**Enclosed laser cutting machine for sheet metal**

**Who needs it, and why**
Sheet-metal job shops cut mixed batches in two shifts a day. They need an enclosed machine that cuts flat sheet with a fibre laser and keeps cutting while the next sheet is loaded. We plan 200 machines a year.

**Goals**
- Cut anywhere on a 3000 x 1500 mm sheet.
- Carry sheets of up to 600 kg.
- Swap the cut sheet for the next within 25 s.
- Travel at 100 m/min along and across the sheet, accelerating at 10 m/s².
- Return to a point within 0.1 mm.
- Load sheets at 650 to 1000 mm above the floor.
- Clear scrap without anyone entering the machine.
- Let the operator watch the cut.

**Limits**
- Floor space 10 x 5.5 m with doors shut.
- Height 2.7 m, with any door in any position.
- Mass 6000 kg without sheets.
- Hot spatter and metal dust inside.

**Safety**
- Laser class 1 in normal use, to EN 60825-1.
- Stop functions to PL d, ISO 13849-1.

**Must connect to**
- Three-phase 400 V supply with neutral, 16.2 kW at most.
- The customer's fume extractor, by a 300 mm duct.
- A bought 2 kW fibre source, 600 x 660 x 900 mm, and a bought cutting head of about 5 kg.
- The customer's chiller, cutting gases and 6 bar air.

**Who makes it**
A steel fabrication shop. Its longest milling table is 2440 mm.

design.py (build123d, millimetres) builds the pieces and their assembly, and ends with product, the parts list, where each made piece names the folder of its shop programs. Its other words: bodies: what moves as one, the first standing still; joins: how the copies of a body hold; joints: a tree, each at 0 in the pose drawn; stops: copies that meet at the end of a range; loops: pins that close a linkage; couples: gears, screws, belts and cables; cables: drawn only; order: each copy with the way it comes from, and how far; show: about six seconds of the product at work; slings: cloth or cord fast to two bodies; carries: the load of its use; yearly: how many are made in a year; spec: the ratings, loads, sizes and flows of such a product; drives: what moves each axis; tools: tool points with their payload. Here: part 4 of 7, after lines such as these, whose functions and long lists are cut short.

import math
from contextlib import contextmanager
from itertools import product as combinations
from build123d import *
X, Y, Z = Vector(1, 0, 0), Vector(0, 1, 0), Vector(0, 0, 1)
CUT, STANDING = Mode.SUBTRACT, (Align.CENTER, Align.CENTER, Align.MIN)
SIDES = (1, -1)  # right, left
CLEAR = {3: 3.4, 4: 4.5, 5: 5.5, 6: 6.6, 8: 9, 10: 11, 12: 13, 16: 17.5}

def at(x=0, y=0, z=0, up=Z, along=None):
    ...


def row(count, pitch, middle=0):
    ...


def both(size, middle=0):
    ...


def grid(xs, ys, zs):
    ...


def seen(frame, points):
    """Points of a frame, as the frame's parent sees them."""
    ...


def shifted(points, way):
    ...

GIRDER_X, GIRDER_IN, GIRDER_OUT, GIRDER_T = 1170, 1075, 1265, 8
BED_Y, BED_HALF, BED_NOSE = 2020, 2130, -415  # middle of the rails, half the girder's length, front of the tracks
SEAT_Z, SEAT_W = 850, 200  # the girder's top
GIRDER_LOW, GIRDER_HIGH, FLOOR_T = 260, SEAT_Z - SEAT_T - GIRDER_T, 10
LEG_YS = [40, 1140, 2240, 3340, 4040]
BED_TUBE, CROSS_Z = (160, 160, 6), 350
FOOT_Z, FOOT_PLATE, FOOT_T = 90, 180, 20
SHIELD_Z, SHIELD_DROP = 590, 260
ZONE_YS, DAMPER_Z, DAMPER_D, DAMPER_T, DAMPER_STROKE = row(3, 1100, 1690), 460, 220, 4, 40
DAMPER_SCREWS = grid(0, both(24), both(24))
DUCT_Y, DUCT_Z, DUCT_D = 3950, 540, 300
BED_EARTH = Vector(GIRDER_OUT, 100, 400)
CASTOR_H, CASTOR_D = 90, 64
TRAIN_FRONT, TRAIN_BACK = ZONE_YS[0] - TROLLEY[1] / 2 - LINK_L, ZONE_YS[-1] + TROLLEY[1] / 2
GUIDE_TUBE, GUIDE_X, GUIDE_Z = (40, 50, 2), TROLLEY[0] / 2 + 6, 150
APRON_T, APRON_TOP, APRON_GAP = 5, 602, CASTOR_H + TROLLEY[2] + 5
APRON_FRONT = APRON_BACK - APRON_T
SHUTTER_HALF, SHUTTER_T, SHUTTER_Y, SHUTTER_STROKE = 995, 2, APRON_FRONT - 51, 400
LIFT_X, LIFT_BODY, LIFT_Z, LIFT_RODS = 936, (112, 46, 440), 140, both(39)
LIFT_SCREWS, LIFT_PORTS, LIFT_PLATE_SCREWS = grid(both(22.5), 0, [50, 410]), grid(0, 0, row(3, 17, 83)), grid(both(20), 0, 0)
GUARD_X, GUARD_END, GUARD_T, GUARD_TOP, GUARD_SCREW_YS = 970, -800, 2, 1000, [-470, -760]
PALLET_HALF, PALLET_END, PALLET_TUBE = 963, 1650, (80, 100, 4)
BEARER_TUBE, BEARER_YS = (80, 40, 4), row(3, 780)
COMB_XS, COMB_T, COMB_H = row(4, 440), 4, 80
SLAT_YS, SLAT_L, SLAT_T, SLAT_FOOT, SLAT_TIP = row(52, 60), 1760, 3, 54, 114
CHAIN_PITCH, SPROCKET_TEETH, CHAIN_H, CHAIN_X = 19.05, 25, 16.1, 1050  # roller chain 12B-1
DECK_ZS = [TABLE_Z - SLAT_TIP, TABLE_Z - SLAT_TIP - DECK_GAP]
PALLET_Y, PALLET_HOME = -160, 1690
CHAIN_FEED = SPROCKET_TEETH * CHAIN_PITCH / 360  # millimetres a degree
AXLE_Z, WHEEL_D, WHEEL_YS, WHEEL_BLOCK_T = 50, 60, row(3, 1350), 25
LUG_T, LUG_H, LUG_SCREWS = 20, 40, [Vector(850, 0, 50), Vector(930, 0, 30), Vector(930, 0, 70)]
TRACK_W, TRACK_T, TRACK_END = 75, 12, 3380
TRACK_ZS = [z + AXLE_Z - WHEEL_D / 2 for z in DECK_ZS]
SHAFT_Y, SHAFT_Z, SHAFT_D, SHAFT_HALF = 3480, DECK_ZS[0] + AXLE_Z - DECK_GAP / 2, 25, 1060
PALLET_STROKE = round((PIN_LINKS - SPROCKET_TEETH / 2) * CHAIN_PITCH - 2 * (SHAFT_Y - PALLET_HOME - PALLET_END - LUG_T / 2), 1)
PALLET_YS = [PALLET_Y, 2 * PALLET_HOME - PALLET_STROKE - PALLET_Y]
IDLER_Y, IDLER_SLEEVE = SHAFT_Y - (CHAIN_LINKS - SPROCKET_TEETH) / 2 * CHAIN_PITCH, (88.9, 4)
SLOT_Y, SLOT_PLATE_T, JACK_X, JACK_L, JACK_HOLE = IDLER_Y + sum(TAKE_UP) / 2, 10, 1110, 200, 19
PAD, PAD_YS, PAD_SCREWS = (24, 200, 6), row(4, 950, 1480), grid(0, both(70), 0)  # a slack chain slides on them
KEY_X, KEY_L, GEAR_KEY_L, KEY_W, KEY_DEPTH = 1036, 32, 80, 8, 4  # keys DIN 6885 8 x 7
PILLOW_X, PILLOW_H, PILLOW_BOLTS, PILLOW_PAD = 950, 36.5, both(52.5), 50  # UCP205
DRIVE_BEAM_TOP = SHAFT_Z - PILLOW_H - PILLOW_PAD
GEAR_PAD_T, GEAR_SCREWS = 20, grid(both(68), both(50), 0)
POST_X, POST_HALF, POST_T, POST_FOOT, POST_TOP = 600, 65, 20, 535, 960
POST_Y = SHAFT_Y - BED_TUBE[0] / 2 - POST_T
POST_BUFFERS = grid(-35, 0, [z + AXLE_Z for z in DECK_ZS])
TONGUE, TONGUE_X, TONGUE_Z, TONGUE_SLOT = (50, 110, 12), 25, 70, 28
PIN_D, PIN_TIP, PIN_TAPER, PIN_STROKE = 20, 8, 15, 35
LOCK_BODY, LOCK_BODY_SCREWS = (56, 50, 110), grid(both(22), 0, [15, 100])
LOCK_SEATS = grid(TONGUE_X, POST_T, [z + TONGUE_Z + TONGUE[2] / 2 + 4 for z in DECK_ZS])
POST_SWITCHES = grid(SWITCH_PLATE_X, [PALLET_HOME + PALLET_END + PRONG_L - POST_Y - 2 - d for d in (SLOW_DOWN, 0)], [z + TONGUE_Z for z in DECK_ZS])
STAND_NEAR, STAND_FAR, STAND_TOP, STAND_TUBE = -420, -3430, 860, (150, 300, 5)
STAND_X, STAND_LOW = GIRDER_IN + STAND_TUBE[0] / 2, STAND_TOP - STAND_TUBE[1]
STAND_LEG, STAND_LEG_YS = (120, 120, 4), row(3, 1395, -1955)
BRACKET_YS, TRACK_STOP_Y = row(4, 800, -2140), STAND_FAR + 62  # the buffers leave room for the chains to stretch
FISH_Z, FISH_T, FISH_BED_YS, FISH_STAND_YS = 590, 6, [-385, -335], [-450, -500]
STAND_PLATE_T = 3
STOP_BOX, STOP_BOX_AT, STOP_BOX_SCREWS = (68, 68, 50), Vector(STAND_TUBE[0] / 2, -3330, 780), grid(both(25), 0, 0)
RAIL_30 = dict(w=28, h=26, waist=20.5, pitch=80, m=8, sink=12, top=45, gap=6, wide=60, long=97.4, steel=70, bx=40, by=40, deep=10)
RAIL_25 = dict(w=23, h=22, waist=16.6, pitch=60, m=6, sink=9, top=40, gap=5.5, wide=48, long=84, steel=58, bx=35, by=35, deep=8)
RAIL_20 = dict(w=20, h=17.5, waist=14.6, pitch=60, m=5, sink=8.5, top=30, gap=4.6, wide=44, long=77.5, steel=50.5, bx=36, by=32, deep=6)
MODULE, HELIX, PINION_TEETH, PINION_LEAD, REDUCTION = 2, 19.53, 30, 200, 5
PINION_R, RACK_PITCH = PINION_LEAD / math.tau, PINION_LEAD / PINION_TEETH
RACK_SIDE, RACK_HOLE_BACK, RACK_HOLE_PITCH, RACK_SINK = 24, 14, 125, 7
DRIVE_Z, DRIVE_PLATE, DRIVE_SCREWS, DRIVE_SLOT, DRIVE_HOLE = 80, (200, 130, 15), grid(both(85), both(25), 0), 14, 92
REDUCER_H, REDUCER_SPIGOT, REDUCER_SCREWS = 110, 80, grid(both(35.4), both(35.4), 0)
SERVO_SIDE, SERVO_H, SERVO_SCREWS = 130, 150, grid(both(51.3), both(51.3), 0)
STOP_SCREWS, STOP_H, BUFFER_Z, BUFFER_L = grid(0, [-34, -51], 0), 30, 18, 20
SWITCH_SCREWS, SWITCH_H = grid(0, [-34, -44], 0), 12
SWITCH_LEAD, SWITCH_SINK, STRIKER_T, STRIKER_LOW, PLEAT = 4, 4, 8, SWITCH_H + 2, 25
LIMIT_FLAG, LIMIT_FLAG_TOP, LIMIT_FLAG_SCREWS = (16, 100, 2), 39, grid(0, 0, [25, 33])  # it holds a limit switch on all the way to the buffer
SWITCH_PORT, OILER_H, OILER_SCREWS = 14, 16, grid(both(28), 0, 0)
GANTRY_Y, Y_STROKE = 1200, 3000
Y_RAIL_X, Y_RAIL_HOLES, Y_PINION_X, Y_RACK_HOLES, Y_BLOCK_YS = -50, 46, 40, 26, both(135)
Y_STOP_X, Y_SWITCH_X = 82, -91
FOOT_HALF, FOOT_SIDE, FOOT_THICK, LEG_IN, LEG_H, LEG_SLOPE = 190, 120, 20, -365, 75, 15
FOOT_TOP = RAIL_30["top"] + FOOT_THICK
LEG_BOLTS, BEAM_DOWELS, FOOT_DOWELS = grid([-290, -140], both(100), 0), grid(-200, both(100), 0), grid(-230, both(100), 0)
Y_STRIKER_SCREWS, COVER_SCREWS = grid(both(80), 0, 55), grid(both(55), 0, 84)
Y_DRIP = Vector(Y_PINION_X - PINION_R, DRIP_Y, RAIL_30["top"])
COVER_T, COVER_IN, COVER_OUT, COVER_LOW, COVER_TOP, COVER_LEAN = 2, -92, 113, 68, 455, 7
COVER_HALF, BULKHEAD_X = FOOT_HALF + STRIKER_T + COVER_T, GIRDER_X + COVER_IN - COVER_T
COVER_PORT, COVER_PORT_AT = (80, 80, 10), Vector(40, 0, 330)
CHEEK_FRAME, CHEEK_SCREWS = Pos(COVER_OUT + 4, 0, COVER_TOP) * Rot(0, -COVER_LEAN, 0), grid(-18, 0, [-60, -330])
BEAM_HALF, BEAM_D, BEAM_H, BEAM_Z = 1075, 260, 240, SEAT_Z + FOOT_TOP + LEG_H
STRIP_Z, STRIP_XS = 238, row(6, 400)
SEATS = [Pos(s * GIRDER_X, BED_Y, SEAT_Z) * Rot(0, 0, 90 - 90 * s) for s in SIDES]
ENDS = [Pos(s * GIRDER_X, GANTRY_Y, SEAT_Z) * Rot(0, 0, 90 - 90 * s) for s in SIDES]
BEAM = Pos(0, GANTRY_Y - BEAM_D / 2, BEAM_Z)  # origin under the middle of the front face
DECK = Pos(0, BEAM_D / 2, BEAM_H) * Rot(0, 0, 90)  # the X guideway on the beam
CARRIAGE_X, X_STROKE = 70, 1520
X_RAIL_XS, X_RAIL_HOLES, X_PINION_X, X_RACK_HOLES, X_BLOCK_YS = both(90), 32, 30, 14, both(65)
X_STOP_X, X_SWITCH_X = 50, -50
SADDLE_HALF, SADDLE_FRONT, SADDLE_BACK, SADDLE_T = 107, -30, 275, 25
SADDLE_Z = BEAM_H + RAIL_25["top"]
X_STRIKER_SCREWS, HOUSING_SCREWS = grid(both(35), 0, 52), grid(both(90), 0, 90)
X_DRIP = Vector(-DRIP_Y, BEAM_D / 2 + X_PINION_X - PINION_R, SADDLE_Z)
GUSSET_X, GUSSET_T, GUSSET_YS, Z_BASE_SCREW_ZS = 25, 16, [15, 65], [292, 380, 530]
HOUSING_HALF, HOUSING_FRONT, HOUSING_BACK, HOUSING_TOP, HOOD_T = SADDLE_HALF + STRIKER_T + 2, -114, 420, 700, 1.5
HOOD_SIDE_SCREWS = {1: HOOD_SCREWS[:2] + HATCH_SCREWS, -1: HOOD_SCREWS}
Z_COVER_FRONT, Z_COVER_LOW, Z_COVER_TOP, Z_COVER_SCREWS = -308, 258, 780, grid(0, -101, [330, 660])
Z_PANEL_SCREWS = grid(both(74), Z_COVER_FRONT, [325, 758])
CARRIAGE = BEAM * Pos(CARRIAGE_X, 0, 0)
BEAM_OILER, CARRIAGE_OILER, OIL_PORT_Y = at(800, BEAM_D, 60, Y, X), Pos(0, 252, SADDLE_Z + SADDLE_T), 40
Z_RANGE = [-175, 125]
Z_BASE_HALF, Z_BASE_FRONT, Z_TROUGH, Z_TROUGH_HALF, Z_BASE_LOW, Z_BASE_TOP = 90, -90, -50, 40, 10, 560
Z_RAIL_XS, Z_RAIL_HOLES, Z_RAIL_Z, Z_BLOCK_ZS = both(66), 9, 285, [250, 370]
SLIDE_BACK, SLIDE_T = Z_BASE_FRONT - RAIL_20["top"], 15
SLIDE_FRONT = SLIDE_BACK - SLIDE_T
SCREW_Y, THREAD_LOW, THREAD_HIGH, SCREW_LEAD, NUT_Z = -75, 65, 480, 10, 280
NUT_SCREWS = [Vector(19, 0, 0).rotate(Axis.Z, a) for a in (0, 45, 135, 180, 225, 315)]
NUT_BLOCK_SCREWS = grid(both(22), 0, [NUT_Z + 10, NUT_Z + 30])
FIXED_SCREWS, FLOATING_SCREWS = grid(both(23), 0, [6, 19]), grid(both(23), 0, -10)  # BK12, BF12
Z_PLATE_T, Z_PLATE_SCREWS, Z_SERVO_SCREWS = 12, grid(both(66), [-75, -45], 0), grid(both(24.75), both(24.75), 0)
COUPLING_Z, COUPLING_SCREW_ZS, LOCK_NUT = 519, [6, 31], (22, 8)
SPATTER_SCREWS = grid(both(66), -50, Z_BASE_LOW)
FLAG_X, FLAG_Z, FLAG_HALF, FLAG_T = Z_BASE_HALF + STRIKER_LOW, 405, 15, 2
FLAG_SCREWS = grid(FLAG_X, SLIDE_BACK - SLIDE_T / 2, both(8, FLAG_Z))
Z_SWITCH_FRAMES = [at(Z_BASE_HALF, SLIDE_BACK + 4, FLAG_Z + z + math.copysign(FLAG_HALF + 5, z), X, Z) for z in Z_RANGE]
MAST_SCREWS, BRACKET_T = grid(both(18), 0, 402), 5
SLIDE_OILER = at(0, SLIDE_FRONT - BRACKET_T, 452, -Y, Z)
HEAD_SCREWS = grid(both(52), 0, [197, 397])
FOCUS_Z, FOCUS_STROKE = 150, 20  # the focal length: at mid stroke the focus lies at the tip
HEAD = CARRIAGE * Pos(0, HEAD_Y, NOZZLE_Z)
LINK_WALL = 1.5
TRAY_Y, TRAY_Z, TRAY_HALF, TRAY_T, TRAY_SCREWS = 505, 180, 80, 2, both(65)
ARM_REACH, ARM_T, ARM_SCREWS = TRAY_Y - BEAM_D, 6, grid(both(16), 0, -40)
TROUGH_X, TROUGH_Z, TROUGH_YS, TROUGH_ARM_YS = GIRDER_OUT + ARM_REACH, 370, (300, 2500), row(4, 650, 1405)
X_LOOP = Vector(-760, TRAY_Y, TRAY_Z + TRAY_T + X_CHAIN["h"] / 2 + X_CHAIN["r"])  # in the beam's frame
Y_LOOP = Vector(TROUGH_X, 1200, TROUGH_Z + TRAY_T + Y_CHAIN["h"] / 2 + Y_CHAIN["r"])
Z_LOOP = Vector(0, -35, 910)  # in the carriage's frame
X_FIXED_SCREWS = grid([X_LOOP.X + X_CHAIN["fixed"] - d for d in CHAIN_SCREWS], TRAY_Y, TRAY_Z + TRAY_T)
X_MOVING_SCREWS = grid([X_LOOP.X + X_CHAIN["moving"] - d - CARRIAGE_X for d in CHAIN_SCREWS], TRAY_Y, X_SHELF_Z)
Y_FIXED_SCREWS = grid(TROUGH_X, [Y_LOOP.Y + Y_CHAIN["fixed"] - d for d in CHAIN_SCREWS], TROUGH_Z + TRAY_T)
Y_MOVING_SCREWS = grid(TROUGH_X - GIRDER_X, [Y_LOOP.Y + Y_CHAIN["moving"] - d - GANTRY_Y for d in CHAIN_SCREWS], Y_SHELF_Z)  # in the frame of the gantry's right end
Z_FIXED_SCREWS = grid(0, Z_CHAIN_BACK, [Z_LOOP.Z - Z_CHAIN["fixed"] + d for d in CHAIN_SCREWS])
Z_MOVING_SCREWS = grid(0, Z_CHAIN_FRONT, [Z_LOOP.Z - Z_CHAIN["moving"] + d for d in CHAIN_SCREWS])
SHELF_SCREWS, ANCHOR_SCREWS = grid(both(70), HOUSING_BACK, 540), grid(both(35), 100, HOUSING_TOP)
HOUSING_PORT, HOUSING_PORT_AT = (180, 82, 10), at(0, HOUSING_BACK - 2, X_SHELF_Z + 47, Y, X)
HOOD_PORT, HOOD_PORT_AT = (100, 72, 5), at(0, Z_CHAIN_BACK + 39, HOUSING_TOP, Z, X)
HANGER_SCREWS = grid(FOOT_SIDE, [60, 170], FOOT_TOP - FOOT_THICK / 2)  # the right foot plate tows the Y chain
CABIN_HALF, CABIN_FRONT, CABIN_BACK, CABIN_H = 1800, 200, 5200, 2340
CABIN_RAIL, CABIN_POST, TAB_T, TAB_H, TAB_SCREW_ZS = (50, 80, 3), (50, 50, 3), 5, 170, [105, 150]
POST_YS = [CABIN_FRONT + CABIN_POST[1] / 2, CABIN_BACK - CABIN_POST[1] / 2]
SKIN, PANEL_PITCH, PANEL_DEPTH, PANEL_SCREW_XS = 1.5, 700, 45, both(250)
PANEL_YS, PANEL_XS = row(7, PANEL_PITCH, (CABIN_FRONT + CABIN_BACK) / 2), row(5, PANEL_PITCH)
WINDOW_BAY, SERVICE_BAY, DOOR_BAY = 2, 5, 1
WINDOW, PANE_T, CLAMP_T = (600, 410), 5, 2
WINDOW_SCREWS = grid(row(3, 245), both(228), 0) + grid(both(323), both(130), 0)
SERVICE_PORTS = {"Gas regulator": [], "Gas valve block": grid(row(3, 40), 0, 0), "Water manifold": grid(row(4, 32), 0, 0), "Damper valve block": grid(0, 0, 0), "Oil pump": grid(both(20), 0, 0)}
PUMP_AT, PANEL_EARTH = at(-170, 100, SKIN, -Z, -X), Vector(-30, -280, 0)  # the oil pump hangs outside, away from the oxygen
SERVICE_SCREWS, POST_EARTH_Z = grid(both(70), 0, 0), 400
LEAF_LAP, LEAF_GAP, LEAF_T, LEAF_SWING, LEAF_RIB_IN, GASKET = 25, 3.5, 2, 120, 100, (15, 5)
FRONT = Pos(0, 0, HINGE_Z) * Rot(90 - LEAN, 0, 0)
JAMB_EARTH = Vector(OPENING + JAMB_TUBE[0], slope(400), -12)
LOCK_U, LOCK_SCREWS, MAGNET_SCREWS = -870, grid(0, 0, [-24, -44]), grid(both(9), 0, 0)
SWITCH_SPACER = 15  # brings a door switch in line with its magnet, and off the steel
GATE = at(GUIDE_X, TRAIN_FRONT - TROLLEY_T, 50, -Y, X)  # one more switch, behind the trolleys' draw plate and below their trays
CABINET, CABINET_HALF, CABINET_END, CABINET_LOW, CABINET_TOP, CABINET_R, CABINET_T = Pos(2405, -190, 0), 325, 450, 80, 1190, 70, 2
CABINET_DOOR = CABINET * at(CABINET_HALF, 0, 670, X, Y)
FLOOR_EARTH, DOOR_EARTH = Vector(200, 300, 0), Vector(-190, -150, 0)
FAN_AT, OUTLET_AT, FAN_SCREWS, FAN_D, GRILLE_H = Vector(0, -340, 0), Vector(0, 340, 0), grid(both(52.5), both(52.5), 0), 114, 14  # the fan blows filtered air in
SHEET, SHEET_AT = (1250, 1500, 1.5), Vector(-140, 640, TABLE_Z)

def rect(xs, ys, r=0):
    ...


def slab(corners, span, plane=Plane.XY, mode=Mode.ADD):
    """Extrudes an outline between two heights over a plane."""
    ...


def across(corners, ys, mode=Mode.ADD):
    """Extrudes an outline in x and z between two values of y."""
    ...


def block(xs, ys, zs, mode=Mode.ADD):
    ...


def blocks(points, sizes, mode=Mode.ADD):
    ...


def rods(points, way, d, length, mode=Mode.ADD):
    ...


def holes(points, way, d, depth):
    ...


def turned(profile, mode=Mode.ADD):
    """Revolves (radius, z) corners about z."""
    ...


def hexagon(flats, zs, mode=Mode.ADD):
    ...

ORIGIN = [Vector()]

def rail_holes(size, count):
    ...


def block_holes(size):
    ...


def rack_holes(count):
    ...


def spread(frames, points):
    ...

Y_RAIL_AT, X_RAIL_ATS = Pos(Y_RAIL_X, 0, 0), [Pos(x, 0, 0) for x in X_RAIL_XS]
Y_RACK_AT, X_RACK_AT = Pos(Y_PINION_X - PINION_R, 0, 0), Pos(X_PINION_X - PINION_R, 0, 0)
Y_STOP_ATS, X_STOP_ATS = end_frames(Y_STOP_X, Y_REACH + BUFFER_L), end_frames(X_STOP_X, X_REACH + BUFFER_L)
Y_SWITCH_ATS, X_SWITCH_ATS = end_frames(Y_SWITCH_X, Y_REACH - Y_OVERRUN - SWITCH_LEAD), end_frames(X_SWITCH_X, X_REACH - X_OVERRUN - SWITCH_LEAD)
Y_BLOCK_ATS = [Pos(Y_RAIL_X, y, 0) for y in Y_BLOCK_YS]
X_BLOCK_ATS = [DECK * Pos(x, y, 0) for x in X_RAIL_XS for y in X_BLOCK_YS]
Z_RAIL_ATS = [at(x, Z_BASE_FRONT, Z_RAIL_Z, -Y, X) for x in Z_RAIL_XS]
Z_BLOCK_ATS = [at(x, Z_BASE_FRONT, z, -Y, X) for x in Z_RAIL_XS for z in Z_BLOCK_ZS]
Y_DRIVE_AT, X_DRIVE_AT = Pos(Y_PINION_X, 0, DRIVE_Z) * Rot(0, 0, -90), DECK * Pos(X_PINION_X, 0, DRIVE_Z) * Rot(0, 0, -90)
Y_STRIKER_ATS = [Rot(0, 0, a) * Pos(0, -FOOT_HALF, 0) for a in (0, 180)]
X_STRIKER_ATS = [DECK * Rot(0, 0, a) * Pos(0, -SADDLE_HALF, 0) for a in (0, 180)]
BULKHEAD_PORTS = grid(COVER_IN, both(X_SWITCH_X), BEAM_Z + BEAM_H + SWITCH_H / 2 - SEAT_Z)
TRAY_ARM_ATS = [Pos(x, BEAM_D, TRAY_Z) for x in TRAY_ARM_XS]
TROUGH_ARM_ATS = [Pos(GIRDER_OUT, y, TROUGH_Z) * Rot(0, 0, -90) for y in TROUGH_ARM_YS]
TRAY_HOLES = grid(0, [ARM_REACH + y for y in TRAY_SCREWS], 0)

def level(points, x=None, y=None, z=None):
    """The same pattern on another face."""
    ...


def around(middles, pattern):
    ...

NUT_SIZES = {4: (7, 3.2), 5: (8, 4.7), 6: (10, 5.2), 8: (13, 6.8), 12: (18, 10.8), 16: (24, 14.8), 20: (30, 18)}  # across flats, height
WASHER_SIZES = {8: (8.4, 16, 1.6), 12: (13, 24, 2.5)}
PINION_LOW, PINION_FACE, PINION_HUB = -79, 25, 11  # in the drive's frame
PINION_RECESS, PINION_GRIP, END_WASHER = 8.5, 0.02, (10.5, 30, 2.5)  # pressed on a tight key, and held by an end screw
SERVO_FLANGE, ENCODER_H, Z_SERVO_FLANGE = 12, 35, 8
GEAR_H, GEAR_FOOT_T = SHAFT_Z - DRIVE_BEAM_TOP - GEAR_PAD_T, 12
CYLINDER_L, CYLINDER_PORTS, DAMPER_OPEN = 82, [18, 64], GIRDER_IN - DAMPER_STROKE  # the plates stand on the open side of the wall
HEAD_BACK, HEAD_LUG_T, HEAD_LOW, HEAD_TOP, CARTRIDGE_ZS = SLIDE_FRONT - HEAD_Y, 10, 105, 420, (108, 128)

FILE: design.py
def make_filter_grille():
    with BuildPart() as grille:
        slab(rect(both(75), both(75), 8), (0, GRILLE_H))
        block(both(47), both(68), (0, GRILLE_H - 2), CUT)
        blocks(grid(0, row(11, 12), GRILLE_H), (90, 8, 4), CUT)
        holes(FAN_SCREWS, Z, CLEAR[4], GRILLE_H)
    return grille.part


def make_filter_mat():
    with BuildPart() as mat:
        block(both(47), both(68), (0, GRILLE_H - 2))
    return mat.part


def make_mains_gland():
    with BuildPart() as gland:
        turned([(11, -12), (20, -12), (20, 0), (20, 34, 6), (11, 34)])
        hexagon(46, (0, 8))
        holes(ORIGIN, Z, 22, 8)
    return gland.part


def make_gland_nut():
    with BuildPart() as nut:
        hexagon(46, (0, 5))
        holes(ORIGIN, Z, 40, 5)
    return nut.part


def service_unit(name):
    block(both(88), both(30), (-45, 0))
    holes(SERVICE_SCREWS, -Z, 5, 14)
    if SERVICE_PORTS[name]:
        rods(SERVICE_PORTS[name], Z, 16, 28)
        holes(level(SERVICE_PORTS[name], z=28), -Z, 10, 50)


def make_valve_block(name, count):
    with BuildPart() as valves:
        service_unit(name)
        blocks(grid(row(count, 34), 55, -25), (30, 50, 36))  # coils
    return valves.part


def make_water_manifold():
    with BuildPart() as manifold:
        service_unit("Water manifold")
    return manifold.part


def make_gas_regulator():
    with BuildPart() as regulator:
        service_unit("Gas regulator")
        blocks(grid(0, 70, -24), (60, 80, 44))  # coil and electronics
    return regulator.part


def make_oil_pump():
    with BuildPart() as pump:
        service_unit("Oil pump")
        across(rect(both(70), (-130, -12), 15), (-160, 30))
    return pump.part


def make_laser_source():
    with BuildPart() as source:
        slab(rect(both(300), both(330), 15), (CASTOR_H, 900))
        rods(grid(both(240), both(270, -15), CASTOR_H / 2 + 2), Y, CASTOR_H + 4, 30)
        blocks(grid(0, -330, row(3, 230, 500)), (480, 4, 200), CUT)  # pump modules
    return source.part


def make_work_sheet():
    with BuildPart() as sheet:
        block(both(SHEET[0] / 2), both(SHEET[1] / 2), (0, SHEET[2]))
    return sheet.part


# ---------------------------------------------------------------- layout: places, bodies, joins and order of assembly
PLACES, BODIES, JOINS, JOINTS, COUPLES, LOOPS, STOPS, DRIVES, SLINGS, STEPS = {}, {"frame": []}, [], [], [], [], [], [], [], [[]]
HERE = Pos(0, 0, 0)


def listed(things):
    return things if isinstance(things, list) else [things]


def spots(points, turn=HERE):
    return [Pos(p) * turn for p in points]


def numbers(vector):
    return [round(v, 4) + 0.0 for v in vector]


def join(copies, others, how):
    JOINS.extend([a, b, how] for a in listed(copies) for b in listed(others))


class Site:
    """A frame on one body, in which pieces are placed and fitted."""

    def __init__(self, frame=HERE, body="frame"):
        self.frame, self.body = frame, body

    def __mul__(self, frame):
        return Site(self.frame * frame, self.body)

    def on(self, body):
        return Site(self.frame, body)

    def point(self, *p):
        return numbers((self.frame * Pos(*p)).position)

    def way(self, vector):
        return numbers((Rot(*self.frame.orientation) * Pos(vector)).position)

    def place(self, name, frames=HERE):
        known, frames = PLACES.setdefault(name, []), listed(frames)
        copies = [f"{name}-{len(known) + k + 1}" for k in range(len(frames))]
        known += [self.frame * frame for frame in frames]
        BODIES.setdefault(self.body, []).extend(copies)
        return copies

    def step(self, copies, way):
        """way: one move, or a list of moves, from the place outward."""
        moves = {"path": [self.way(v) for v in way]} if isinstance(way, list) else {"from": self.way(way.normalized()), "travel": round(way.length, 1)}
        STEPS[-1].append({"put": list(copies), **moves})
        return copies

    def fit(self, name, frames, way, **joins):
        copies = self.step(self.place(name, frames), way)
        for how, others in joins.items():
            join(copies, others, how)
        return copies

    def screw(self, name, points, way, travel=2):
        """Screws that point along way, with their heads on the points."""
        return self.fit(name, [at(*p, up=-way) for p in points], way * -(int(name.split("x")[-1]) + travel))

    def nut(self, name, points, way, travel=25):
        return self.fit(name, [at(*p, up=way) for p in points], way * travel)

    def rivet_nuts(self, m, points, way, piece):
        self.fit(f"Rivet nut M{m}", [at(*p, up=-way) for p in points], way * -20, crimp=piece)

    def earth(self, screw):
        """A lug on a bare face, with a screw of its own."""
        self.fit("Earth lug", HERE, Z * 10)
        self.screw(screw, grid(0, 0, 2), -Z)

    def earth_stud(self, wall):
        self.screw("Button screw M6x16", grid(0, 0, -wall), Z)
        self.nut("Nut M6", ORIGIN, Z)
        self.fit("Earth lug", Pos(0, 0, NUT_SIZES[6][1]), Z * 15)
        self.nut("Nut M6", grid(0, 0, NUT_SIZES[6][1] + 2), Z)

    def joint(self, name, kind, on, axis, middle=(0, 0, 0), **more):
        JOINTS.append({"name": name, "type": kind, "on": on, "moves": self.body, "at": self.point(*middle), "axis": self.way(axis), **more})

    @contextmanager
    def aside(self, name, way):
        """What is fitted meanwhile is built on a bench, and comes in as one."""
        STEPS.append([])
        yield
        STEPS[0].append({"group": name, "steps": STEPS.pop()})
        self.step(["@" + name], way)


FLOOR = Site()
RACK_DRIVE = {"rated": 1245, "peak": 3475, "speed": 1667}  # one servo, at the rack
HANDS = {1: "right", -1: "left"}
LOCKS = [f"{deck} {hand} lock" for hand in HANDS.values() for deck in ("upper", "lower")]
STOP_BOX_ATS = [at(s * (STAND_X + STOP_BOX_AT.X), STOP_BOX_AT.Y, STOP_BOX_AT.Z, X * s, Y * s) for s in SIDES]
HOME_TURN = round((PALLET_Y - PALLET_HOME) / CHAIN_FEED, 1)  # of the pallet shaft, until the upper pallet is home

SERVICE_WALL, DOOR_WALL = at(CABIN_HALF, PANEL_YS[SERVICE_BAY], CABIN_H / 2, X, Y), at(PANEL_XS[DOOR_BAY], CABIN_BACK, CABIN_H / 2, Y, -X)
EARTHS = {
    "bed": at(*BED_EARTH, X, -Z),
    "cabin": at(CABIN_HALF - CABIN_POST[0], POST_YS[0], POST_EARTH_Z, -X, -Z),
    "pillar": FRONT * at(*JAMB_EARTH, X, -Y),
    "cabinet": CABINET * at(*(FLOOR_EARTH + Z * (CABINET_LOW + 3)), Z, -Y),
    "service panel": SERVICE_WALL * at(*PANEL_EARTH, -Z, -Y),
    "cabinet door": CABINET_DOOR * at(*(DOOR_EARTH + Z * LEAF_GAP), -Z, -Y),
}


def foot(site, x, y, leg):
    site.fit("Sole plate", Pos(x, y, FOOT_Z), -Z * 30, weld=leg)
    with site.aside(f"foot {len(PLACES['Sole plate'])}", -Z * 45):
        site.fit("Levelling foot", Pos(x, y, 0), Z)
        site.nut("Nut M20", grid(x, y, FOOT_Z - NUT_SIZES[20][1]), Z, 65)


def build_girder(s, seat):
    with FLOOR.aside(f"{HANDS[s]} girder", X * (s * 300)):
        base = FLOOR.fit("Girder floor", Pos(s * GIRDER_X, BED_Y, GIRDER_LOW), Z)
        inner = FLOOR.fit("Inner wall", Pos(s * (GIRDER_IN + GIRDER_T / 2) - GIRDER_T / 2, 0, 0), Z * 50, weld=base)
        FLOOR.fit("Girder rib", spots(grid(s * GIRDER_X, LEG_YS[:4], 0)), Z * 600, weld=base + inner)
        outer = FLOOR.fit("Outer wall", Pos(s * (GIRDER_OUT - GIRDER_T / 2) - GIRDER_T / 2, 0, 0), X * (s * 50), weld=base)
        top = seat.fit("Girder top", HERE, Z * 50, weld=inner + outer)
        seat.fit("Mirrored rail seat", HERE, Z * 50, weld=top + seat.fit("Rail seat", HERE, Z * 50, weld=top))
        for e in SIDES:
            seat.fit("Girder end", Pos(0, e * (BED_HALF + GIRDER_T / 2), 0), X * 300, weld=base + outer + top)
        for z in TRACK_ZS:
            FLOOR.fit("Bed track", Pos(s * (GIRDER_IN - TRACK_W / 2), 0, z - TRACK_T / 2) * Rot(0, 90 - 90 * s, 0), X * (-s * 50), weld=inner)
        legs = FLOOR.fit("Bed leg", spots(grid(s * GIRDER_X, LEG_YS, FOOT_Z + FOOT_T)), -Z * 50, weld=base)
        for y, leg in zip(LEG_YS, legs):
            foot(FLOOR, s * GIRDER_X, y, leg)
    return inner, outer, legs[3]


def build_bed():
    inner, outer, leg = build_girder(1, Site(SEATS[0]))
    ties = FLOOR.fit("Cross tube", spots(grid(0, LEG_YS, CROSS_Z)), -X * 200, weld=inner)
    ties += FLOOR.fit("Slag shield", spots(grid(0, LEG_YS[:4], SHIELD_Z)), -X * 200, weld=inner)
    beam = FLOOR.fit("Cross tube", Pos(0, SHAFT_Y, DRIVE_BEAM_TOP - BED_TUBE[1] / 2), -X * 200, weld=inner)
    left, _, left_leg = build_girder(-1, Site(SEATS[1]))
    join(ties + beam, left, "weld")
    stop = FLOOR.fit("Trolley stop", Pos(0, TRAIN_BACK + CABIN_RAIL[0] / 2, GUIDE_Z + 10), -Y * 200, weld=[leg, left_leg])
    guides = FLOOR.fit("Trolley guide", spots(grid(both(GUIDE_X + GUIDE_TUBE[0] / 2), 0, GUIDE_Z)), -Y * 200, weld=stop)
    apron = FLOOR.fit("Apron", HERE, -Y * 320, weld=inner + left + guides)
    FLOOR.fit("Switch strap", HERE, Y * 100, weld=apron)
    pads = grid(both(CHAIN_X), PAD_YS, TRACK_ZS)
    FLOOR.fit("Chain pad", spots(pads), Z * 30)
    FLOOR.screw("Countersunk screw M5x16", shifted(around(pads, PAD_SCREWS), Z * PAD[2]), -Z)
    for k, (frame, e) in enumerate(combinations(SEATS, SIDES), 1):
        Site(frame).fit("Girder bush", at(Y_SWITCH_X, e * (BED_HALF + GIRDER_T), SWITCH_H / 2, -Y * e), Y * (e * 15), press=f"Girder end-{k}")
    Site(EARTHS["bed"]).earth("Button screw M6x10")
    FLOOR.fit("Pillow pad", spots(grid(both(PILLOW_X), SHAFT_Y, DRIVE_BEAM_TOP)), Z * 50, weld=beam)
    FLOOR.fit("Gear pad", Pos(0, SHAFT_Y, DRIVE_BEAM_TOP), Z * 50, weld=beam)
    posts = spots(grid(both(POST_X), POST_Y, 0))
    FLOOR.fit("Switch plate", posts[0], Z * 50, weld=beam)
    FLOOR.fit("Bed stop post", posts, Z * 400, weld=beam)
    FLOOR.fit("Pallet buffer", [at(*p, up=-Y) for p in spread(posts, POST_BUFFERS)], -Y * 30)
    FLOOR.fit("Pallet switch", [at(*p, up=-X) for p in seen(posts[0], POST_SWITCHES)], -X * 50)
    for name, seat in zip(LOCKS, spread(posts, LOCK_SEATS)):
        barrel = Site(Pos(seat))
        pin = barrel.on(name) * Pos(0, LOCK_BODY[1] / 2, 0)
        parts = barrel.step(barrel.place("Lock cylinder") + pin.place("Lock pin"), Y * 100)
        barrel.screw("Cap screw M6x65", level(LOCK_BODY_SCREWS, y=LOCK_BODY[1]), -Y)
        pin.joint(name, "slide", "frame", -Z, range=[0, PIN_STROKE])
        DRIVES.append({"joint": name, "by": parts, "rated": 450, "peak": 560, "speed": 100})
    FLOOR.fit("Exhaust duct", Pos(GIRDER_OUT, DUCT_Y, DUCT_Z), X * 50, weld=outer)
    for k, y in enumerate(ZONE_YS, 1):
        barrel = Site(Pos(GIRDER_OUT, y, DAMPER_Z))
        damper = barrel.on(f"damper {k}")
        parts = barrel.step(barrel.place("Damper cylinder") + damper.place("Damper piston"), X * 240)
        barrel.screw("Cap screw M6x90", level(DAMPER_SCREWS, x=CYLINDER_L), -X)
        face = DAMPER_OPEN - DAMPER_T - GIRDER_OUT
        damper.fit("Damper plate", at(face, 0, 0, X), [-X * 100, Z * 600])
        damper.screw("Thread lock screw M8x16", grid(face, 0, 0), X)
        damper.joint(f"damper {k}", "slide", "frame", X, range=[0, DAMPER_STROKE])
        DRIVES.append({"joint": f"damper {k}", "by": parts, "rated": 500, "peak": 630, "speed": 100})
    fit_door_switch(FLOOR * GATE)


def build_stand():
    with FLOOR.aside("stand", -Y * 300):
        legs = {}
        for s in SIDES:
            with FLOOR.aside(f"{HANDS[s]} stand side", X * (s * 200)):
                beam = FLOOR.fit(f"{HANDS[s].capitalize()} stand beam", Pos(s * STAND_X, 0, 0), Z)
                sleeve = FLOOR.fit("Idler sleeve", Pos(s * STAND_X, SLOT_Y, SHAFT_Z) * Rot(0, 90 - 90 * s, 0), X * (s * 160), weld=beam)
                for e in SIDES:
                    FLOOR.fit("Slot plate", at(s * STAND_X + e * STAND_TUBE[0] / 2, SLOT_Y, SHAFT_Z, X * e, Y), X * (e * 20), weld=sleeve)
                FLOOR.fit("Jack plate", Pos(s * STAND_X, STAND_NEAR - SLOT_PLATE_T / 2, 0) * Rot(0, 0, 90 - 90 * s), Y * 20, weld=beam)
                head = Vector(s * JACK_X, IDLER_Y + 8 + JACK_L, SHAFT_Z)
                with FLOOR.aside(f"{HANDS[s]} jack screw", Y * 125):
                    FLOOR.screw(f"Hexagon bolt M16x{JACK_L}", [head], -Y)
                    FLOOR.nut("Nut M16", [Vector(head.X, STAND_NEAR + NUT_SIZES[16][1], SHAFT_Z)], -Y, 125)
                FLOOR.fit("Stand cap", Pos(s * STAND_X, STAND_FAR - 1.5, STAND_TOP - STAND_TUBE[1] / 2), -Y * 20, weld=beam)
                FLOOR.fit("Stand top plate", Pos(s * STAND_X, 0, STAND_TOP), Z * 20, weld=beam)
                for z in TRACK_ZS:
                    track = FLOOR.fit("Stand track", Pos(s * (GIRDER_IN - TRACK_W / 2), 0, z - TRACK_T / 2) * Rot(0, 90 - 90 * s, 0), X * (-s * 100), weld=beam)
                    FLOOR.fit("Track bracket", [at(s * GIRDER_IN, y, z - TRACK_T, -Y * s, -X * s) for y in BRACKET_YS], X * (-s * 100), weld=beam + track)
                legs[s] = FLOOR.fit("Stand leg", spots(grid(s * STAND_X, STAND_LEG_YS, FOOT_Z + FOOT_T)), -Z * 50, weld=beam)
                for y, leg in zip(STAND_LEG_YS, legs[s]):
                    foot(FLOOR, s * STAND_X, y, leg)
                FLOOR.rivet_nuts(8, grid(s * GIRDER_IN, FISH_STAND_YS, FISH_Z), X * s, beam)
        for y, *ends in zip(STAND_LEG_YS, *legs.values()):
            FLOOR.fit("Stand tie", Pos(0, y, STAND_LOW - STAND_LEG[1] / 2), -Y * 200, weld=ends)
    for s in SIDES:
        FLOOR.fit("Fish plate", Pos(s * (GIRDER_IN - FISH_T / 2), 0, FISH_Z), X * (-s * 100))
        for screw, ys in (("Button screw M8x16", FISH_BED_YS), ("Button screw M8x25", FISH_STAND_YS)):
            FLOOR.screw(screw, grid(s * (GIRDER_IN - FISH_T), ys, FISH_Z), X * s, 100)
    for frame in STOP_BOX_ATS[:2]:
        fit_stop_box(Site(frame), "Cap screw M5x10")


def fit_door_switch(site):
    site.fit("Switch spacer", HERE, -X * 30)
    site.fit("Door switch", Pos(-SWITCH_SPACER, 0, 0), -X * 30)
    site.screw("Cap screw M4x50", level(LOCK_SCREWS, x=-25 - SWITCH_SPACER), X)


def fit_stop_box(site, screw):
    site.fit("Stop box", HERE, Z * 30)
    site.screw(screw, level(STOP_BOX_SCREWS, z=5), -Z, STOP_BOX[2])
    site.fit("Stop button", Pos(0, 0, STOP_BOX[2]), Z * 30)


def build_shutter():
    shutter, lifts = FLOOR.on("shutter"), grid(both(LIFT_X), APRON_FRONT, LIFT_Z)
    middles = shifted(lifts, -Y * LIFT_BODY[1] / 2)
    for seat, middle in zip(lifts, middles):
        parts = FLOOR.step(FLOOR.place("Shutter cylinder", Pos(seat)) + shutter.place("Shutter piston", Pos(middle)), -Y * 100)
        DRIVES.append({"joint": "shutter", "by": parts, "rated": 385, "peak": 480, "speed": 200})
    FLOOR.screw("Cap screw M6x45", shifted(around(lifts, LIFT_SCREWS), Y * (6.5 - LIFT_BODY[1])), Y)
    shutter.fit("Shutter", HERE, -Y * 100)
    shutter.screw("Thread lock screw M6x12", level(around(middles, LIFT_PLATE_SCREWS), z=APRON_TOP), -Z)
    shutter.joint("shutter", "slide", "frame", Z, (0, middles[0].Y, APRON_TOP), range=[0, SHUTTER_STROKE], after={"pallet shaft": HOME_TURN})


def fit_chain_guards():
    for s in SIDES:
        FLOOR.fit(f"{HANDS[s].capitalize()} chain guard", HERE, Z * 100)
        FLOOR.screw("Button screw M6x10", grid(s * STAND_X, GUARD_SCREW_YS, STAND_TOP + STAND_PLATE_T + GUARD_T), -Z)


def build_pallet(name, y, z):
    deck, side = Site(Pos(0, y, z), name), PALLET_HALF - PALLET_TUBE[0] / 2
    end = PALLET_END - PALLET_TUBE[0] / 2
    with deck.aside(name, -Y * 5100):
        sides = deck.fit("Pallet side", spots(grid(both(side), 0, AXLE_Z)), Z)
        front = deck.fit("Pallet front", Pos(0, -end, AXLE_Z), -Y * 50, weld=sides)
        back = deck.fit("Pallet back", Pos(0, end, AXLE_Z), Y * 50, weld=sides)
        for s, kind in zip(SIDES, ("Index tongue", "Slotted tongue")):
            deck.fit(kind, Pos(s * POST_X + TONGUE_X, PALLET_END, TONGUE_Z), Y * 30, weld=back)
        bearers = deck.fit("Pallet bearer", spots(grid(0, BEARER_YS, BEARER_TUBE[1] / 2)), -Z * 50, weld=sides)
        combs = deck.fit("Slat comb", spots(grid(COMB_XS, 0, 0)), Z * 110, weld=front + back + bearers)
        for s, tube_copy in zip(SIDES, sides):
            for wheel_y in WHEEL_YS:
                axle = deck * at(s * (PALLET_HALF + WHEEL_BLOCK_T), wheel_y, AXLE_Z, X * s, Y)
                axle.fit("Wheel block", HERE, Z * 30, weld=tube_copy)
                wheel = axle.on(f"roller {len(PLACES['Wheel block'])}")
                axle.step(axle.place("Roller stud") + wheel.place("Track roller"), Z * 30)
                wheel.joint(wheel.body, "hinge", name, Z, (0, 0, 17))
        deck.fit("Slat", [Pos(0, y, SLAT_FOOT) * Rot(0, 0, 180 * k) for k, y in enumerate(SLAT_YS)], Z * 60, rests=combs)
    deck.joint(name, "slide", "frame", Y, (0, 0, AXLE_Z), range=[round(PALLET_HOME - PALLET_STROKE - y, 1), round(PALLET_HOME - y, 1)], lifts_off=True)
    return deck


def build_pallet_drive():
    frame = Site(Pos(0, SHAFT_Y, SHAFT_Z))
    shaft, keyed = frame.on("pallet shaft"), at(up=X, along=Z)
    with frame.aside("pallet drive", Z * 300):
        shaft.fit("Pallet shaft", HERE, Z)
        shaft.fit("Gear key", Pos(0, 0, SHAFT_D / 2 - KEY_DEPTH), Z * 20)
        motor = frame.step(frame.place("Gear motor") + shaft.place("Worm wheel", keyed), X * 1150)
        sprockets = []
        for s in SIDES:
            hub = Pos(s * PILLOW_X, 0, 0)
            frame.step(frame.place("Pillow block", hub) + shaft.place("Pillow block race", hub), X * (s * 150))
            shaft.fit("Sprocket key", Pos(s * KEY_X, 0, SHAFT_D / 2 - KEY_DEPTH), Z * 20)
            wheel = shaft * at(s * CHAIN_X, 0, 0, -X * s, Z)
            sprockets += wheel.fit("Sprocket", HERE, -Z * 60)
            wheel.screw("Thread lock set screw M8x12", grid(SHAFT_D / 2 + 3 + 12, 0, 20), -X)
    frame.screw("Cap screw M8x20", level(GEAR_SCREWS, z=GEAR_FOOT_T - GEAR_H), -Z)
    bolts = grid(both(PILLOW_X), PILLOW_BOLTS, 15 - PILLOW_H)
    frame.nut("Washer M12", bolts, Z)
    frame.screw("Hexagon bolt M12x40", shifted(bolts, Z * WASHER_SIZES[12][2]), -Z)
    shaft.joint("pallet shaft", "hinge", "frame", X)
    chains = []
    for s, sprocket in zip(SIDES, sprockets):
        axle = Site(at(s * CHAIN_X, IDLER_Y, SHAFT_Z, X * s, Z))
        idler = axle.on(f"{HANDS[s]} idler")
        axle.fit("Idler spacer", Pos(0, 0, 9), -Z * 100)
        wheel = axle.step(idler.place("Idler") + axle.place("Idler race"), X * 250)[0]
        outside = GIRDER_IN - CHAIN_X + STAND_TUBE[0]
        axle.nut("Large washer", grid(0, 0, outside), Z)
        axle.screw("Hexagon bolt M16x220", grid(0, 0, outside + 3), -Z)
        for k in range(2):  # nut and lock nut
            axle.nut("Nut M16", grid(0, 0, -9 - k * NUT_SIZES[16][1]), -Z, 100)
        idler.joint(idler.body, "hinge", "frame", Z * s)
        chains += FLOOR.place("Roller chain", at(s * CHAIN_X, (SHAFT_Y + IDLER_Y) / 2, SHAFT_Z, X, -Z))
        STEPS[-1].append({"put": chains[-1:], "in_place": "threaded"})
        COUPLES.append({"follows": idler.body, "drive": "pallet shaft", "between": [wheel, sprocket], "belt": chains[-1]})
    DRIVES.append({"joint": "pallet shaft", "by": motor, "rated": 147, "peak": 290, "speed": 210, "brake": True})
    return sprockets[1], chains[1]


def build_pallets(sprocket, chain):
    """The upper runs of the chains pull the upper pallet, the lower runs the lower one."""
    for name, y, z, sense in zip(("upper pallet", "lower pallet"), PALLET_YS, DECK_ZS, (-1, 1)):
        deck = build_pallet(name, y, z)
        for s in SIDES:
            lug = deck.fit("Chain lug", Pos(0, PALLET_END + LUG_T / 2, AXLE_Z) * Rot(0, 0, 90 - 90 * s), [X * (-s * 100), Y * 100])
            deck.screw("Cap screw M8x35", [Vector(s * p.X, PALLET_END + LUG_T, p.Z) for p in LUG_SCREWS], -Y)
            for p in LUG_SCREWS:  # the nuts go in at the tube's open end
                deck.fit("Nut M8", at(s * p.X, PALLET_END - PALLET_TUBE[2], p.Z, -Y), [-Y * 30, X * (s * (PALLET_HALF + 15 - p.X)), Z * (-sense * 300)])
            deck.fit("Chain pin", Pos(s * CHAIN_X, PALLET_END + LUG_T / 2, AXLE_Z + LUG_H / 2), [Z * 62, X * (-s * 100)], press=lug)
        COUPLES.append({"follows": name, "drive": "pallet shaft", "between": [lug[0], sprocket], "belt": chain, "ratio": round(sense * CHAIN_FEED, 4)})
    fit_stops(FLOOR, spots(grid(both(GIRDER_IN - TRACK_W + 15), TRACK_STOP_Y, TRACK_ZS)))


def fit_rail(site, name, size, count, screw):
    site.fit(name, HERE, Z * 40)
    site.screw(screw, level(rail_holes(size, count), z=size["h"] - size["sink"]), -Z)


def fit_rack(site, name, count):
    rack = site.fit(name, HERE, Z * 40)
    site.screw("Cap screw M6x30", level(rack_holes(count), z=RACK_SIDE - RACK_SINK), -Z)
    return rack[0]


def fit_switches(site, frames):
    for frame in frames:
        (site * frame).fit("Limit switch", HERE, Z * 20)
        (site * frame).screw("Cap screw M3x12", level(SWITCH_SCREWS, z=SWITCH_H - SWITCH_SINK), -Z)


def fit_stops(site, frames, name="Stop block", screw="Cap screw M6x40"):
    for frame in frames:
        stop = site * frame
        stop.fit(name, HERE, Z * 40)
        stop.screw(screw, level(STOP_SCREWS, z=STOP_H), -Z)
        stop.fit("Axis buffer", at(0, 0, BUFFER_Z, Y), Y * 25)


def fit_strikers(site, name, frames, screws, switch_x=None):
    """On a guideway with limit switches, each striker carries a flag."""
    copies = []
    for e, frame in zip(SIDES, frames):
        end = site * frame
        if switch_x is None:
            copies += end.fit(name, HERE, -Y * 20)
        else:
            flag = end * Pos(e * switch_x, 0, 0)
            with end.aside(f"{name.lower()} {len(copies) + 1}", -Y * (LIMIT_FLAG[1] + 20)):
                copies += end.fit(name, HERE, Z)
                flag.fit("Limit flag", HERE, Y * 20)
                flag.screw("Thread lock screw M4x10", level(LIMIT_FLAG_SCREWS, y=LIMIT_FLAG[2]), -Y)
        end.screw("Countersunk screw M6x20", level(screws, y=-STRIKER_T), Y)
    return copies


def fit_drive(site, name, joint, rack, along_rack, sense):
    """Servo, reducer and pinion; along_rack is the pinion's place from the rack's middle."""
    upright = Site(Pos(site.frame.position), site.body)
    phase = Rot(0, 0, math.degrees(along_rack / PINION_R) - 90)
    pinion, rotor = site.on(f"{name} pinion") * phase, site.on(f"{name} rotor")
    with site.aside(f"{name} drive", [Y * 2.4, Z * 300]):
        site.fit("Reducer plate", HERE, Z)
        gears = site.step(site.place("Reducer case") + pinion.place("Reducer output") + rotor.place("Reducer input"), Z * 90)
        site.screw("Cap screw M8x20", level(REDUCER_SCREWS, z=8.5 - DRIVE_PLATE[2]), Z)
        wheel = pinion.fit("Pinion", HERE, -Z * 50, press=gears[1])
        pinion.nut("End washer", grid(0, 0, PINION_LOW + PINION_RECESS), -Z)
        pinion.screw("Thread lock screw M10x20", grid(0, 0, PINION_LOW + PINION_RECESS - END_WASHER[2]), Z)
        top = Pos(0, 0, REDUCER_H)
        motor = site.step(upright.place("Servo stator", top) + rotor.place("Servo rotor", top) + upright.place("Servo encoder", top * Pos(0, 0, SERVO_H)), Z * 60)
        site.screw("Cap screw M8x25", level(SERVO_SCREWS, z=REDUCER_H + SERVO_FLANGE), -Z)
    site.nut("Washer M8", DRIVE_SCREWS, Z, 10)
    site.screw("Cap screw M8x30", level(DRIVE_SCREWS, z=WASHER_SIZES[8][2]), -Z)
    for turning in (pinion, rotor):
        turning.joint(turning.body, "hinge", site.body, Z)
    COUPLES.append({"follows": pinion.body, "drive": joint, "ratio": sense * 360 / PINION_LEAD, "between": [wheel[0], rack], "unit": True})
    COUPLES.append({"follows": rotor.body, "drive": pinion.body, "ratio": REDUCTION, "between": [gears[2], gears[1]], "unit": True})
    return motor[:2]


def fit_tray_arms(site, frames):
    for frame in frames:
        (site * frame).fit("Tray arm", HERE, Y * 30)
        (site * frame).screw("Thread lock screw M8x16", level(ARM_SCREWS, y=ARM_T), -Y)


def fit_dowels(site, points, z, piece):
    site.fit("Dowel", spots(level(points, z=z - 10)), -Z * 20, press=piece)


def fit_oiler(site):
    site.fit("Oil distributor", HERE, Z * 30)
    site.screw("Cap screw M5x25", level(OILER_SCREWS, z=OILER_H), -Z)


def build_gantry():
    racks = {}
    for s, frame, end in zip(SIDES, SEATS, ENDS):
        seat = Site(frame)
        fit_rail(seat * Y_RAIL_AT, "Y rail", RAIL_30, Y_RAIL_HOLES, "Cap screw M8x30")
        for place in sorted(Y_BLOCK_ATS, key=lambda block_at: -s * block_at.position.Y):
            Site(end, "gantry").fit("Y block", place, [Y * (-s * (GANTRY_Y + s * place.position.Y - 120)), Z * 60])
        racks[s] = fit_rack(seat * Y_RACK_AT, "Y rack", Y_RACK_HOLES)
        fit_stops(seat, Y_STOP_ATS, "Y stop block", "Cap screw M6x60")
    fit_switches(Site(SEATS[0]), Y_SWITCH_ATS)
    beam, ends = Site(BEAM, "gantry"), [Site(end, "gantry") for end in ENDS]
    deck = beam * DECK
    with beam.aside("beam", Z * 300):
        body = beam.fit("Beam", HERE, Z)
        for end in ends:
            fit_dowels(end, BEAM_DOWELS, FOOT_TOP + LEG_H, body)
            fit_dowels(end, FOOT_DOWELS, FOOT_TOP, end.fit("Beam leg", HERE, -Z * 30))
            end.fit("Foot plate", HERE, -Z * 30)
            end.fit("Oil nozzle", at(*Y_DRIP, -Z, X), -Z * 10)
            end.screw("Cap screw M10x100", level(LEG_BOLTS, z=RAIL_30["top"] + 10.5), Z)
        for frame in X_RAIL_ATS:
            fit_rail(deck * frame, "X rail", RAIL_25, X_RAIL_HOLES, "Cap screw M6x25")
        racks[0] = fit_rack(deck * X_RACK_AT, "X rack", X_RACK_HOLES)
        fit_stops(deck, X_STOP_ATS)
        fit_switches(deck, X_SWITCH_ATS)
        beam.fit("Beam strip", Pos(0, 0, STRIP_Z), -Y * 20)
        beam.screw("Thread lock screw M5x16", grid(STRIP_XS, -10, STRIP_Z - 5), Y)
        fit_oiler(beam * BEAM_OILER)
    motors, strikers = [], []
    for s, end in zip(SIDES, ends):
        end.screw("Cap screw M8x20", level(spread(Y_BLOCK_ATS, block_holes(RAIL_30)), z=FOOT_TOP - 8.5), -Z)
        motors.append(fit_drive(end * Y_DRIVE_AT, HANDS[s], "y", racks[s], s * (GANTRY_Y - BED_Y), s))
        strikers.append(fit_strikers(end, "Y striker", Y_STRIKER_ATS, Y_STRIKER_SCREWS, Y_SWITCH_X if s > 0 else None)[::s])
    beam.joint("y", "slide", "frame", Y, (0, BEAM_D / 2, -LEG_H), range=both(Y_STROKE / 2, BED_Y - GANTRY_Y)[::-1])
    DRIVES.extend({"joint": "y", "by": motor, **RACK_DRIVE} for motor in motors)
    fit_tray_arms(beam, TRAY_ARM_ATS)
    beam.fit("X chain tray", HERE, Z * 50)
    beam.screw("Thread lock screw M5x8", level(spread(TRAY_ARM_ATS, TRAY_HOLES), z=TRAY_Z + TRAY_T), -Z)
    fit_tray_arms(FLOOR, TROUGH_ARM_ATS)
    FLOOR.fit("Y chain trough", HERE, Z * 50)
    FLOOR.screw("Thread lock screw M5x8", level(spread(TROUGH_ARM_ATS, TRAY_HOLES), z=TROUGH_Z + TRAY_T), -Z)
    ends[0].fit("Y chain hanger", HERE, X * 150)
    ends[0].screw("Thread lock cap screw M8x20", shifted(HANGER_SCREWS, X * BRACKET_T), -X)
    return racks[0], strikers


def build_z_unit(carriage):
    slide, spindle = carriage.on("slide"), carriage.on("spindle") * Pos(0, SCREW_Y, 0)
    axis = carriage * Pos(0, SCREW_Y, 0)
    carriage.fit("Z base", HERE, -Y * 50)
    carriage.screw("Cap screw M8x25", grid(both(GUSSET_X), Z_TROUGH + 9, Z_BASE_SCREW_ZS), Y)
    for frame in Z_RAIL_ATS:
        fit_rail(carriage * frame, "Z rail", RAIL_20, Z_RAIL_HOLES, "Cap screw M5x20")
    for frame in Z_BLOCK_ATS:
        slide.fit("Z block", frame, Z * (Z_BASE_TOP + 50 - frame.position.Z))
    with carriage.aside("ball screw", -Y * 100):
        screw = axis.step(spindle.place("Ball screw") + slide.place("Ball nut", Pos(0, SCREW_Y, NUT_Z)), Z)
        slide.fit("Nut housing", HERE, Z * 270)
        slide.screw("Thread lock cap screw M5x20", shifted(NUT_SCREWS, Vector(0, SCREW_Y, NUT_Z - 10)), Z)
        for name, z, e in (("Fixed support", THREAD_HIGH, 1), ("Floating support", THREAD_LOW, -1)):
            buffer = axis.fit("Stop ring", at(0, 0, z, Z * -e), Z * (e * 90))
            join(buffer, axis.step(axis.place(name, Pos(0, 0, z)) + spindle.place(name + " race", Pos(0, 0, z)), Z * (e * 60))[0], "glue")
        spindle.nut("Lock nut", grid(0, 0, THREAD_HIGH + 25), Z, 35)
        spindle.screw("Thread lock set screw M4x5", grid(0, -LOCK_NUT[0] / 2, THREAD_HIGH + 25 + LOCK_NUT[1] / 2), Y)
    axis.screw("Cap screw M6x40", shifted(FIXED_SCREWS, Vector(0, -7.5, THREAD_HIGH)) + shifted(FLOATING_SCREWS, Vector(0, -7.5, THREAD_LOW)), Y)
    spindle.fit("Coupling", Pos(0, 0, COUPLING_Z), Z * 30)
    carriage.fit("Z motor plate", Pos(0, 0, Z_BASE_TOP), Z * 30)
    top = Pos(0, 0, Z_BASE_TOP + Z_PLATE_T)
    carriage.screw("Cap screw M6x25", seen(top, Z_PLATE_SCREWS), -Z)
    motor = axis.step(axis.place("Z servo stator", top) + spindle.place("Z servo rotor", top) + axis.place("Z servo brake", top) + axis.place("Z servo encoder", top), Z * 40)
    (axis * top).screw("Cap screw M5x16", level(Z_SERVO_SCREWS, z=Z_SERVO_FLANGE), -Z)
    spindle.screw("Thread lock set screw M4x8", [Vector(0, -flat - 8, COUPLING_Z + z) for flat, z in zip((4, 6), COUPLING_SCREW_ZS)], Y)
    fit_switches(carriage, Z_SWITCH_FRAMES)
    carriage.fit("Spatter plate", HERE, -Z * 20)
    carriage.screw("Thread lock screw M5x10", shifted(SPATTER_SCREWS, -Z * 2), Z)
    slide.fit("Z slide", HERE, -Y * 30)
    slide.screw("Cap screw M5x14", level(spread(Z_BLOCK_ATS, block_holes(RAIL_20)), y=SLIDE_FRONT + 6), Y)
    slide.screw("Cap screw M6x20", level(NUT_BLOCK_SCREWS, y=SLIDE_FRONT + 7), Y)
    slide.fit("Z flag", HERE, X * 20)
    slide.screw("Thread lock screw M4x10", shifted(FLAG_SCREWS, X * FLAG_T), -X)
    slide.fit("Z chain mast", HERE, -Y * 30)
    slide.screw("Thread lock screw M5x16", level(MAST_SCREWS, y=SLIDE_FRONT - BRACKET_T), Y)
    fit_oiler(slide * SLIDE_OILER)
    slide.joint("z", "slide", "carriage", Z, (0, SLIDE_BACK, NUT_Z), range=Z_RANGE)
    spindle.joint("spindle", "hinge", "carriage", Z, (0, 0, THREAD_HIGH))
    COUPLES.append({"follows": "spindle", "drive": "z", "ratio": -360 / SCREW_LEAD, "between": screw, "unit": True})
    DRIVES.append({"joint": "z", "by": motor[:2], "rated": 720, "peak": 2160, "speed": 500, "brake": True})


def build_head():
    head, focus = Site(HEAD, "slide"), Site(HEAD * Pos(0, 0, FOCUS_Z), "focus")
    parts = [copy for name in ("Head body", "Glass cartridge", "Sensor cone", "Ceramic ring", "Nozzle") for copy in head.place(name)]
    parts += head.place("Fibre socket", Pos(0, 0, HEAD_TOP)) + head.place("Collimator lens", Pos(0, 0, 316))
    parts += head.place("Protective glass", Pos(0, 0, sum(CARTRIDGE_ZS) / 2)) + focus.place("Focus lens") + focus.place("Focus carrier")
    head.step(parts, -Y * 100)
    head.screw("Cap screw M6x25", level(HEAD_SCREWS, y=HEAD_BACK - HEAD_LUG_T), Y)
    focus.joint("focus", "slide", "slide", Z, range=both(FOCUS_STROKE / 2)[::-1])
    DRIVES.append({"joint": "focus", "by": [parts[0], parts[-1]], "rated": 20, "peak": 50, "speed": 100})

def build_carriage(rack):
    carriage = Site(CARRIAGE, "carriage")
    for frame in sorted(X_BLOCK_ATS, key=lambda block_at: block_at.position.X):
        carriage.fit("X block", frame, [X * (1020 - CARRIAGE_X - frame.position.X), Z * 60])
    with carriage.aside("saddle", Z * 100):
        carriage.fit("Carriage plate", HERE, Z)
        carriage.fit("Oil nozzle", at(*X_DRIP, -Z, Y), -Z * 10)
        carriage.fit("Carriage gusset", spots(grid(both(GUSSET_X), 0, 0)), Z * 30)
        carriage.screw("Cap screw M8x30", grid(both(GUSSET_X), GUSSET_YS, SADDLE_Z + 9), Z)
    carriage.screw("Cap screw M6x25", level(spread(X_BLOCK_ATS, block_holes(RAIL_25)), z=SADDLE_Z + SADDLE_T - 7), -Z)
    fit_oiler(carriage * CARRIAGE_OILER)
    motor = fit_drive(carriage * X_DRIVE_AT, "cross", "x", rack, -CARRIAGE_X, -1)
    strikers = fit_strikers(carriage, "X striker", X_STRIKER_ATS, X_STRIKER_SCREWS, X_SWITCH_X)
    carriage.joint("x", "slide", "gantry", X, (0, BEAM_D / 2, SADDLE_Z), range=both(X_STROKE / 2, -CARRIAGE_X)[::-1])
    DRIVES.append({"joint": "x", "by": motor, **RACK_DRIVE})
    build_z_unit(carriage)
    build_head()
    with carriage.aside("housing", Z * 700):
        housing = carriage.fit("Carriage housing", HERE, Z)
        for s, wall in zip(SIDES, (carriage.fit("Housing side", HERE, X * 30, weld=housing), housing)):
            carriage.rivet_nuts(4, level(HOOD_SIDE_SCREWS[s] + Z_COVER_SCREWS, x=s * HOUSING_HALF), -X * s, wall)
        carriage.fit("Housing bush", HOUSING_PORT_AT, -Y * 10, press=housing)
        carriage.fit("X chain shelf", HERE, Y * 30)
        carriage.screw("Thread lock screw M5x8", level(SHELF_SCREWS, y=HOUSING_BACK - 2), Y)
    for s in SIDES:
        carriage.screw("Thread lock screw M5x10", level(seen(X_STRIKER_ATS[0], HOUSING_SCREWS), x=s * HOUSING_HALF), -X * s)
    return strikers


def fit_chain(site, name, frame, way, fixed, moving):
    SLINGS.append([site.fit(name, frame, way)[0], fixed, moving])


def fit_covers(y_strikers, x_strikers):
    beam, carriage, slide = Site(BEAM, "gantry"), Site(CARRIAGE, "carriage"), Site(CARRIAGE, "slide")
    fit_chain(FLOOR, "Y cable chain", at(*Y_LOOP, up=X, along=Y), [Z * 0.01, -Y * 2300], "frame", "gantry")
    fit_chain(beam, "X cable chain", at(*X_LOOP, up=-Y, along=X), -X * 1400, "gantry", "carriage")
    for site, points in ((FLOOR, Y_FIXED_SCREWS), (beam, X_FIXED_SCREWS)):
        site.fit("Nut M5", spots(shifted(points, Z * LINK_WALL)), Z * 30)
        site.screw("Button screw M5x12", shifted(points, -Z * TRAY_T), Z)
    Site(ENDS[0], "gantry").screw("Thread lock screw M5x8", shifted(Y_MOVING_SCREWS, Z * LINK_WALL), -Z)
    carriage.screw("Thread lock screw M5x8", shifted(X_MOVING_SCREWS, Z * LINK_WALL), -Z)
    with carriage.aside("hood", Z * 400):
        hood = carriage.fit("Carriage hood", HERE, Z)
        carriage.fit("Hood bush", HOOD_PORT_AT, -Z * 10, press=hood)
        carriage.fit("Z chain anchor", HERE, Z * 30)
        carriage.screw("Thread lock screw M5x8", ANCHOR_SCREWS, Z)
    fit_chain(carriage, "Z cable chain", at(*Z_LOOP, up=-X, along=-Z), Z * 300, "carriage", "slide")
    carriage.screw("Thread lock screw M5x8", shifted(Z_FIXED_SCREWS, Y * LINK_WALL), -Y)
    slide.screw("Thread lock screw M5x8", shifted(Z_MOVING_SCREWS, -Y * LINK_WALL), Y)
    with carriage.aside("z cover", -Y * 300):
        cover = carriage.fit("Z cover", HERE, Z)
        carriage.fit("Z cover side", HERE, X * 30, weld=cover)
        carriage.rivet_nuts(4, level(Z_PANEL_SCREWS, y=Z_COVER_FRONT - 2), Y, cover)
    carriage.fit("Housing hatch", Pos(HOUSING_HALF, 0, 0), X * 30)
    for s in SIDES:
        carriage.screw("Thread lock screw M4x10", level(HOOD_SIDE_SCREWS[s], x=s * (HOUSING_HALF + HOOD_T)) + level(Z_COVER_SCREWS, x=s * (HOUSING_HALF + 2)), -X * s)
    carriage.fit("Z cover panel", Pos(0, Z_COVER_FRONT - 2, 0), -Y * 30)
    carriage.screw("Thread lock screw M4x10", level(Z_PANEL_SCREWS, y=Z_COVER_FRONT - 2 - SKIN), Y)
    for k, (s, frame) in enumerate(zip(SIDES, ENDS)):
        end, hand = Site(frame, "gantry"), HANDS[s].capitalize()
        with end.aside(f"{HANDS[s]} cover", Z * 500):
            shell = end.fit(f"{hand} gantry cover", HERE, Z)
            shell += end.fit("Gantry cover back", Pos(0, (s - 1) * (COVER_HALF - COVER_T / 2), 0), Y * (s * 30), weld=list(shell))
            bulkhead = end.fit("Cover bulkhead", HERE, -X * 30, weld=shell)
            for e, wall in zip((-s, s), shell):
                end.rivet_nuts(4, level(seen(CHEEK_FRAME, CHEEK_SCREWS), y=e * COVER_HALF), -Y * e, wall)
            end.fit("Cover bush", at(*(COVER_PORT_AT + Y * (s * COVER_HALF)), -Y * s, X), Y * (s * 10), press=shell[1])
            end.fit("Bulkhead bush", [at(*p, up=-X) for p in BULKHEAD_PORTS], X * 10, press=bulkhead)
        end.fit("Cover cheek", CHEEK_FRAME, X * 60)
        for e in SIDES:
            end.screw("Thread lock screw M5x10", level(COVER_SCREWS, y=e * COVER_HALF), -Y * e)
            end.screw("Thread lock screw M4x10", level(seen(CHEEK_FRAME, CHEEK_SCREWS), y=e * (COVER_HALF + SKIN)), -Y * e)
        SLINGS.append([(beam * DECK).fit(f"{hand} beam bellows", HERE, Z * 100, glue=bulkhead + [x_strikers[k]])[0], "gantry", "carriage"])
        for e, name, striker in zip(SIDES[::-1], ("Front way bellows", "Rear way bellows"), y_strikers[k]):
            plate = f"Girder end-{2 * k + (1 if e * s > 0 else 2)}"
            SLINGS.append([FLOOR.fit(name, Pos(s * GIRDER_X, 0, SEAT_Z), Z * 100, glue=[plate, striker])[0], "frame", "gantry"])


def fit_window(site):
    site.fit("Window pane", HERE, Z * 30)
    site.fit("Window clamp", Pos(0, 0, PANE_T), Z * 30)
    site.screw("Button screw M6x25", level(WINDOW_SCREWS, z=-SKIN), Z)  # their ends stand well out of the nuts
    site.nut("Nut M6", level(WINDOW_SCREWS, z=PANE_T + CLAMP_T), Z)
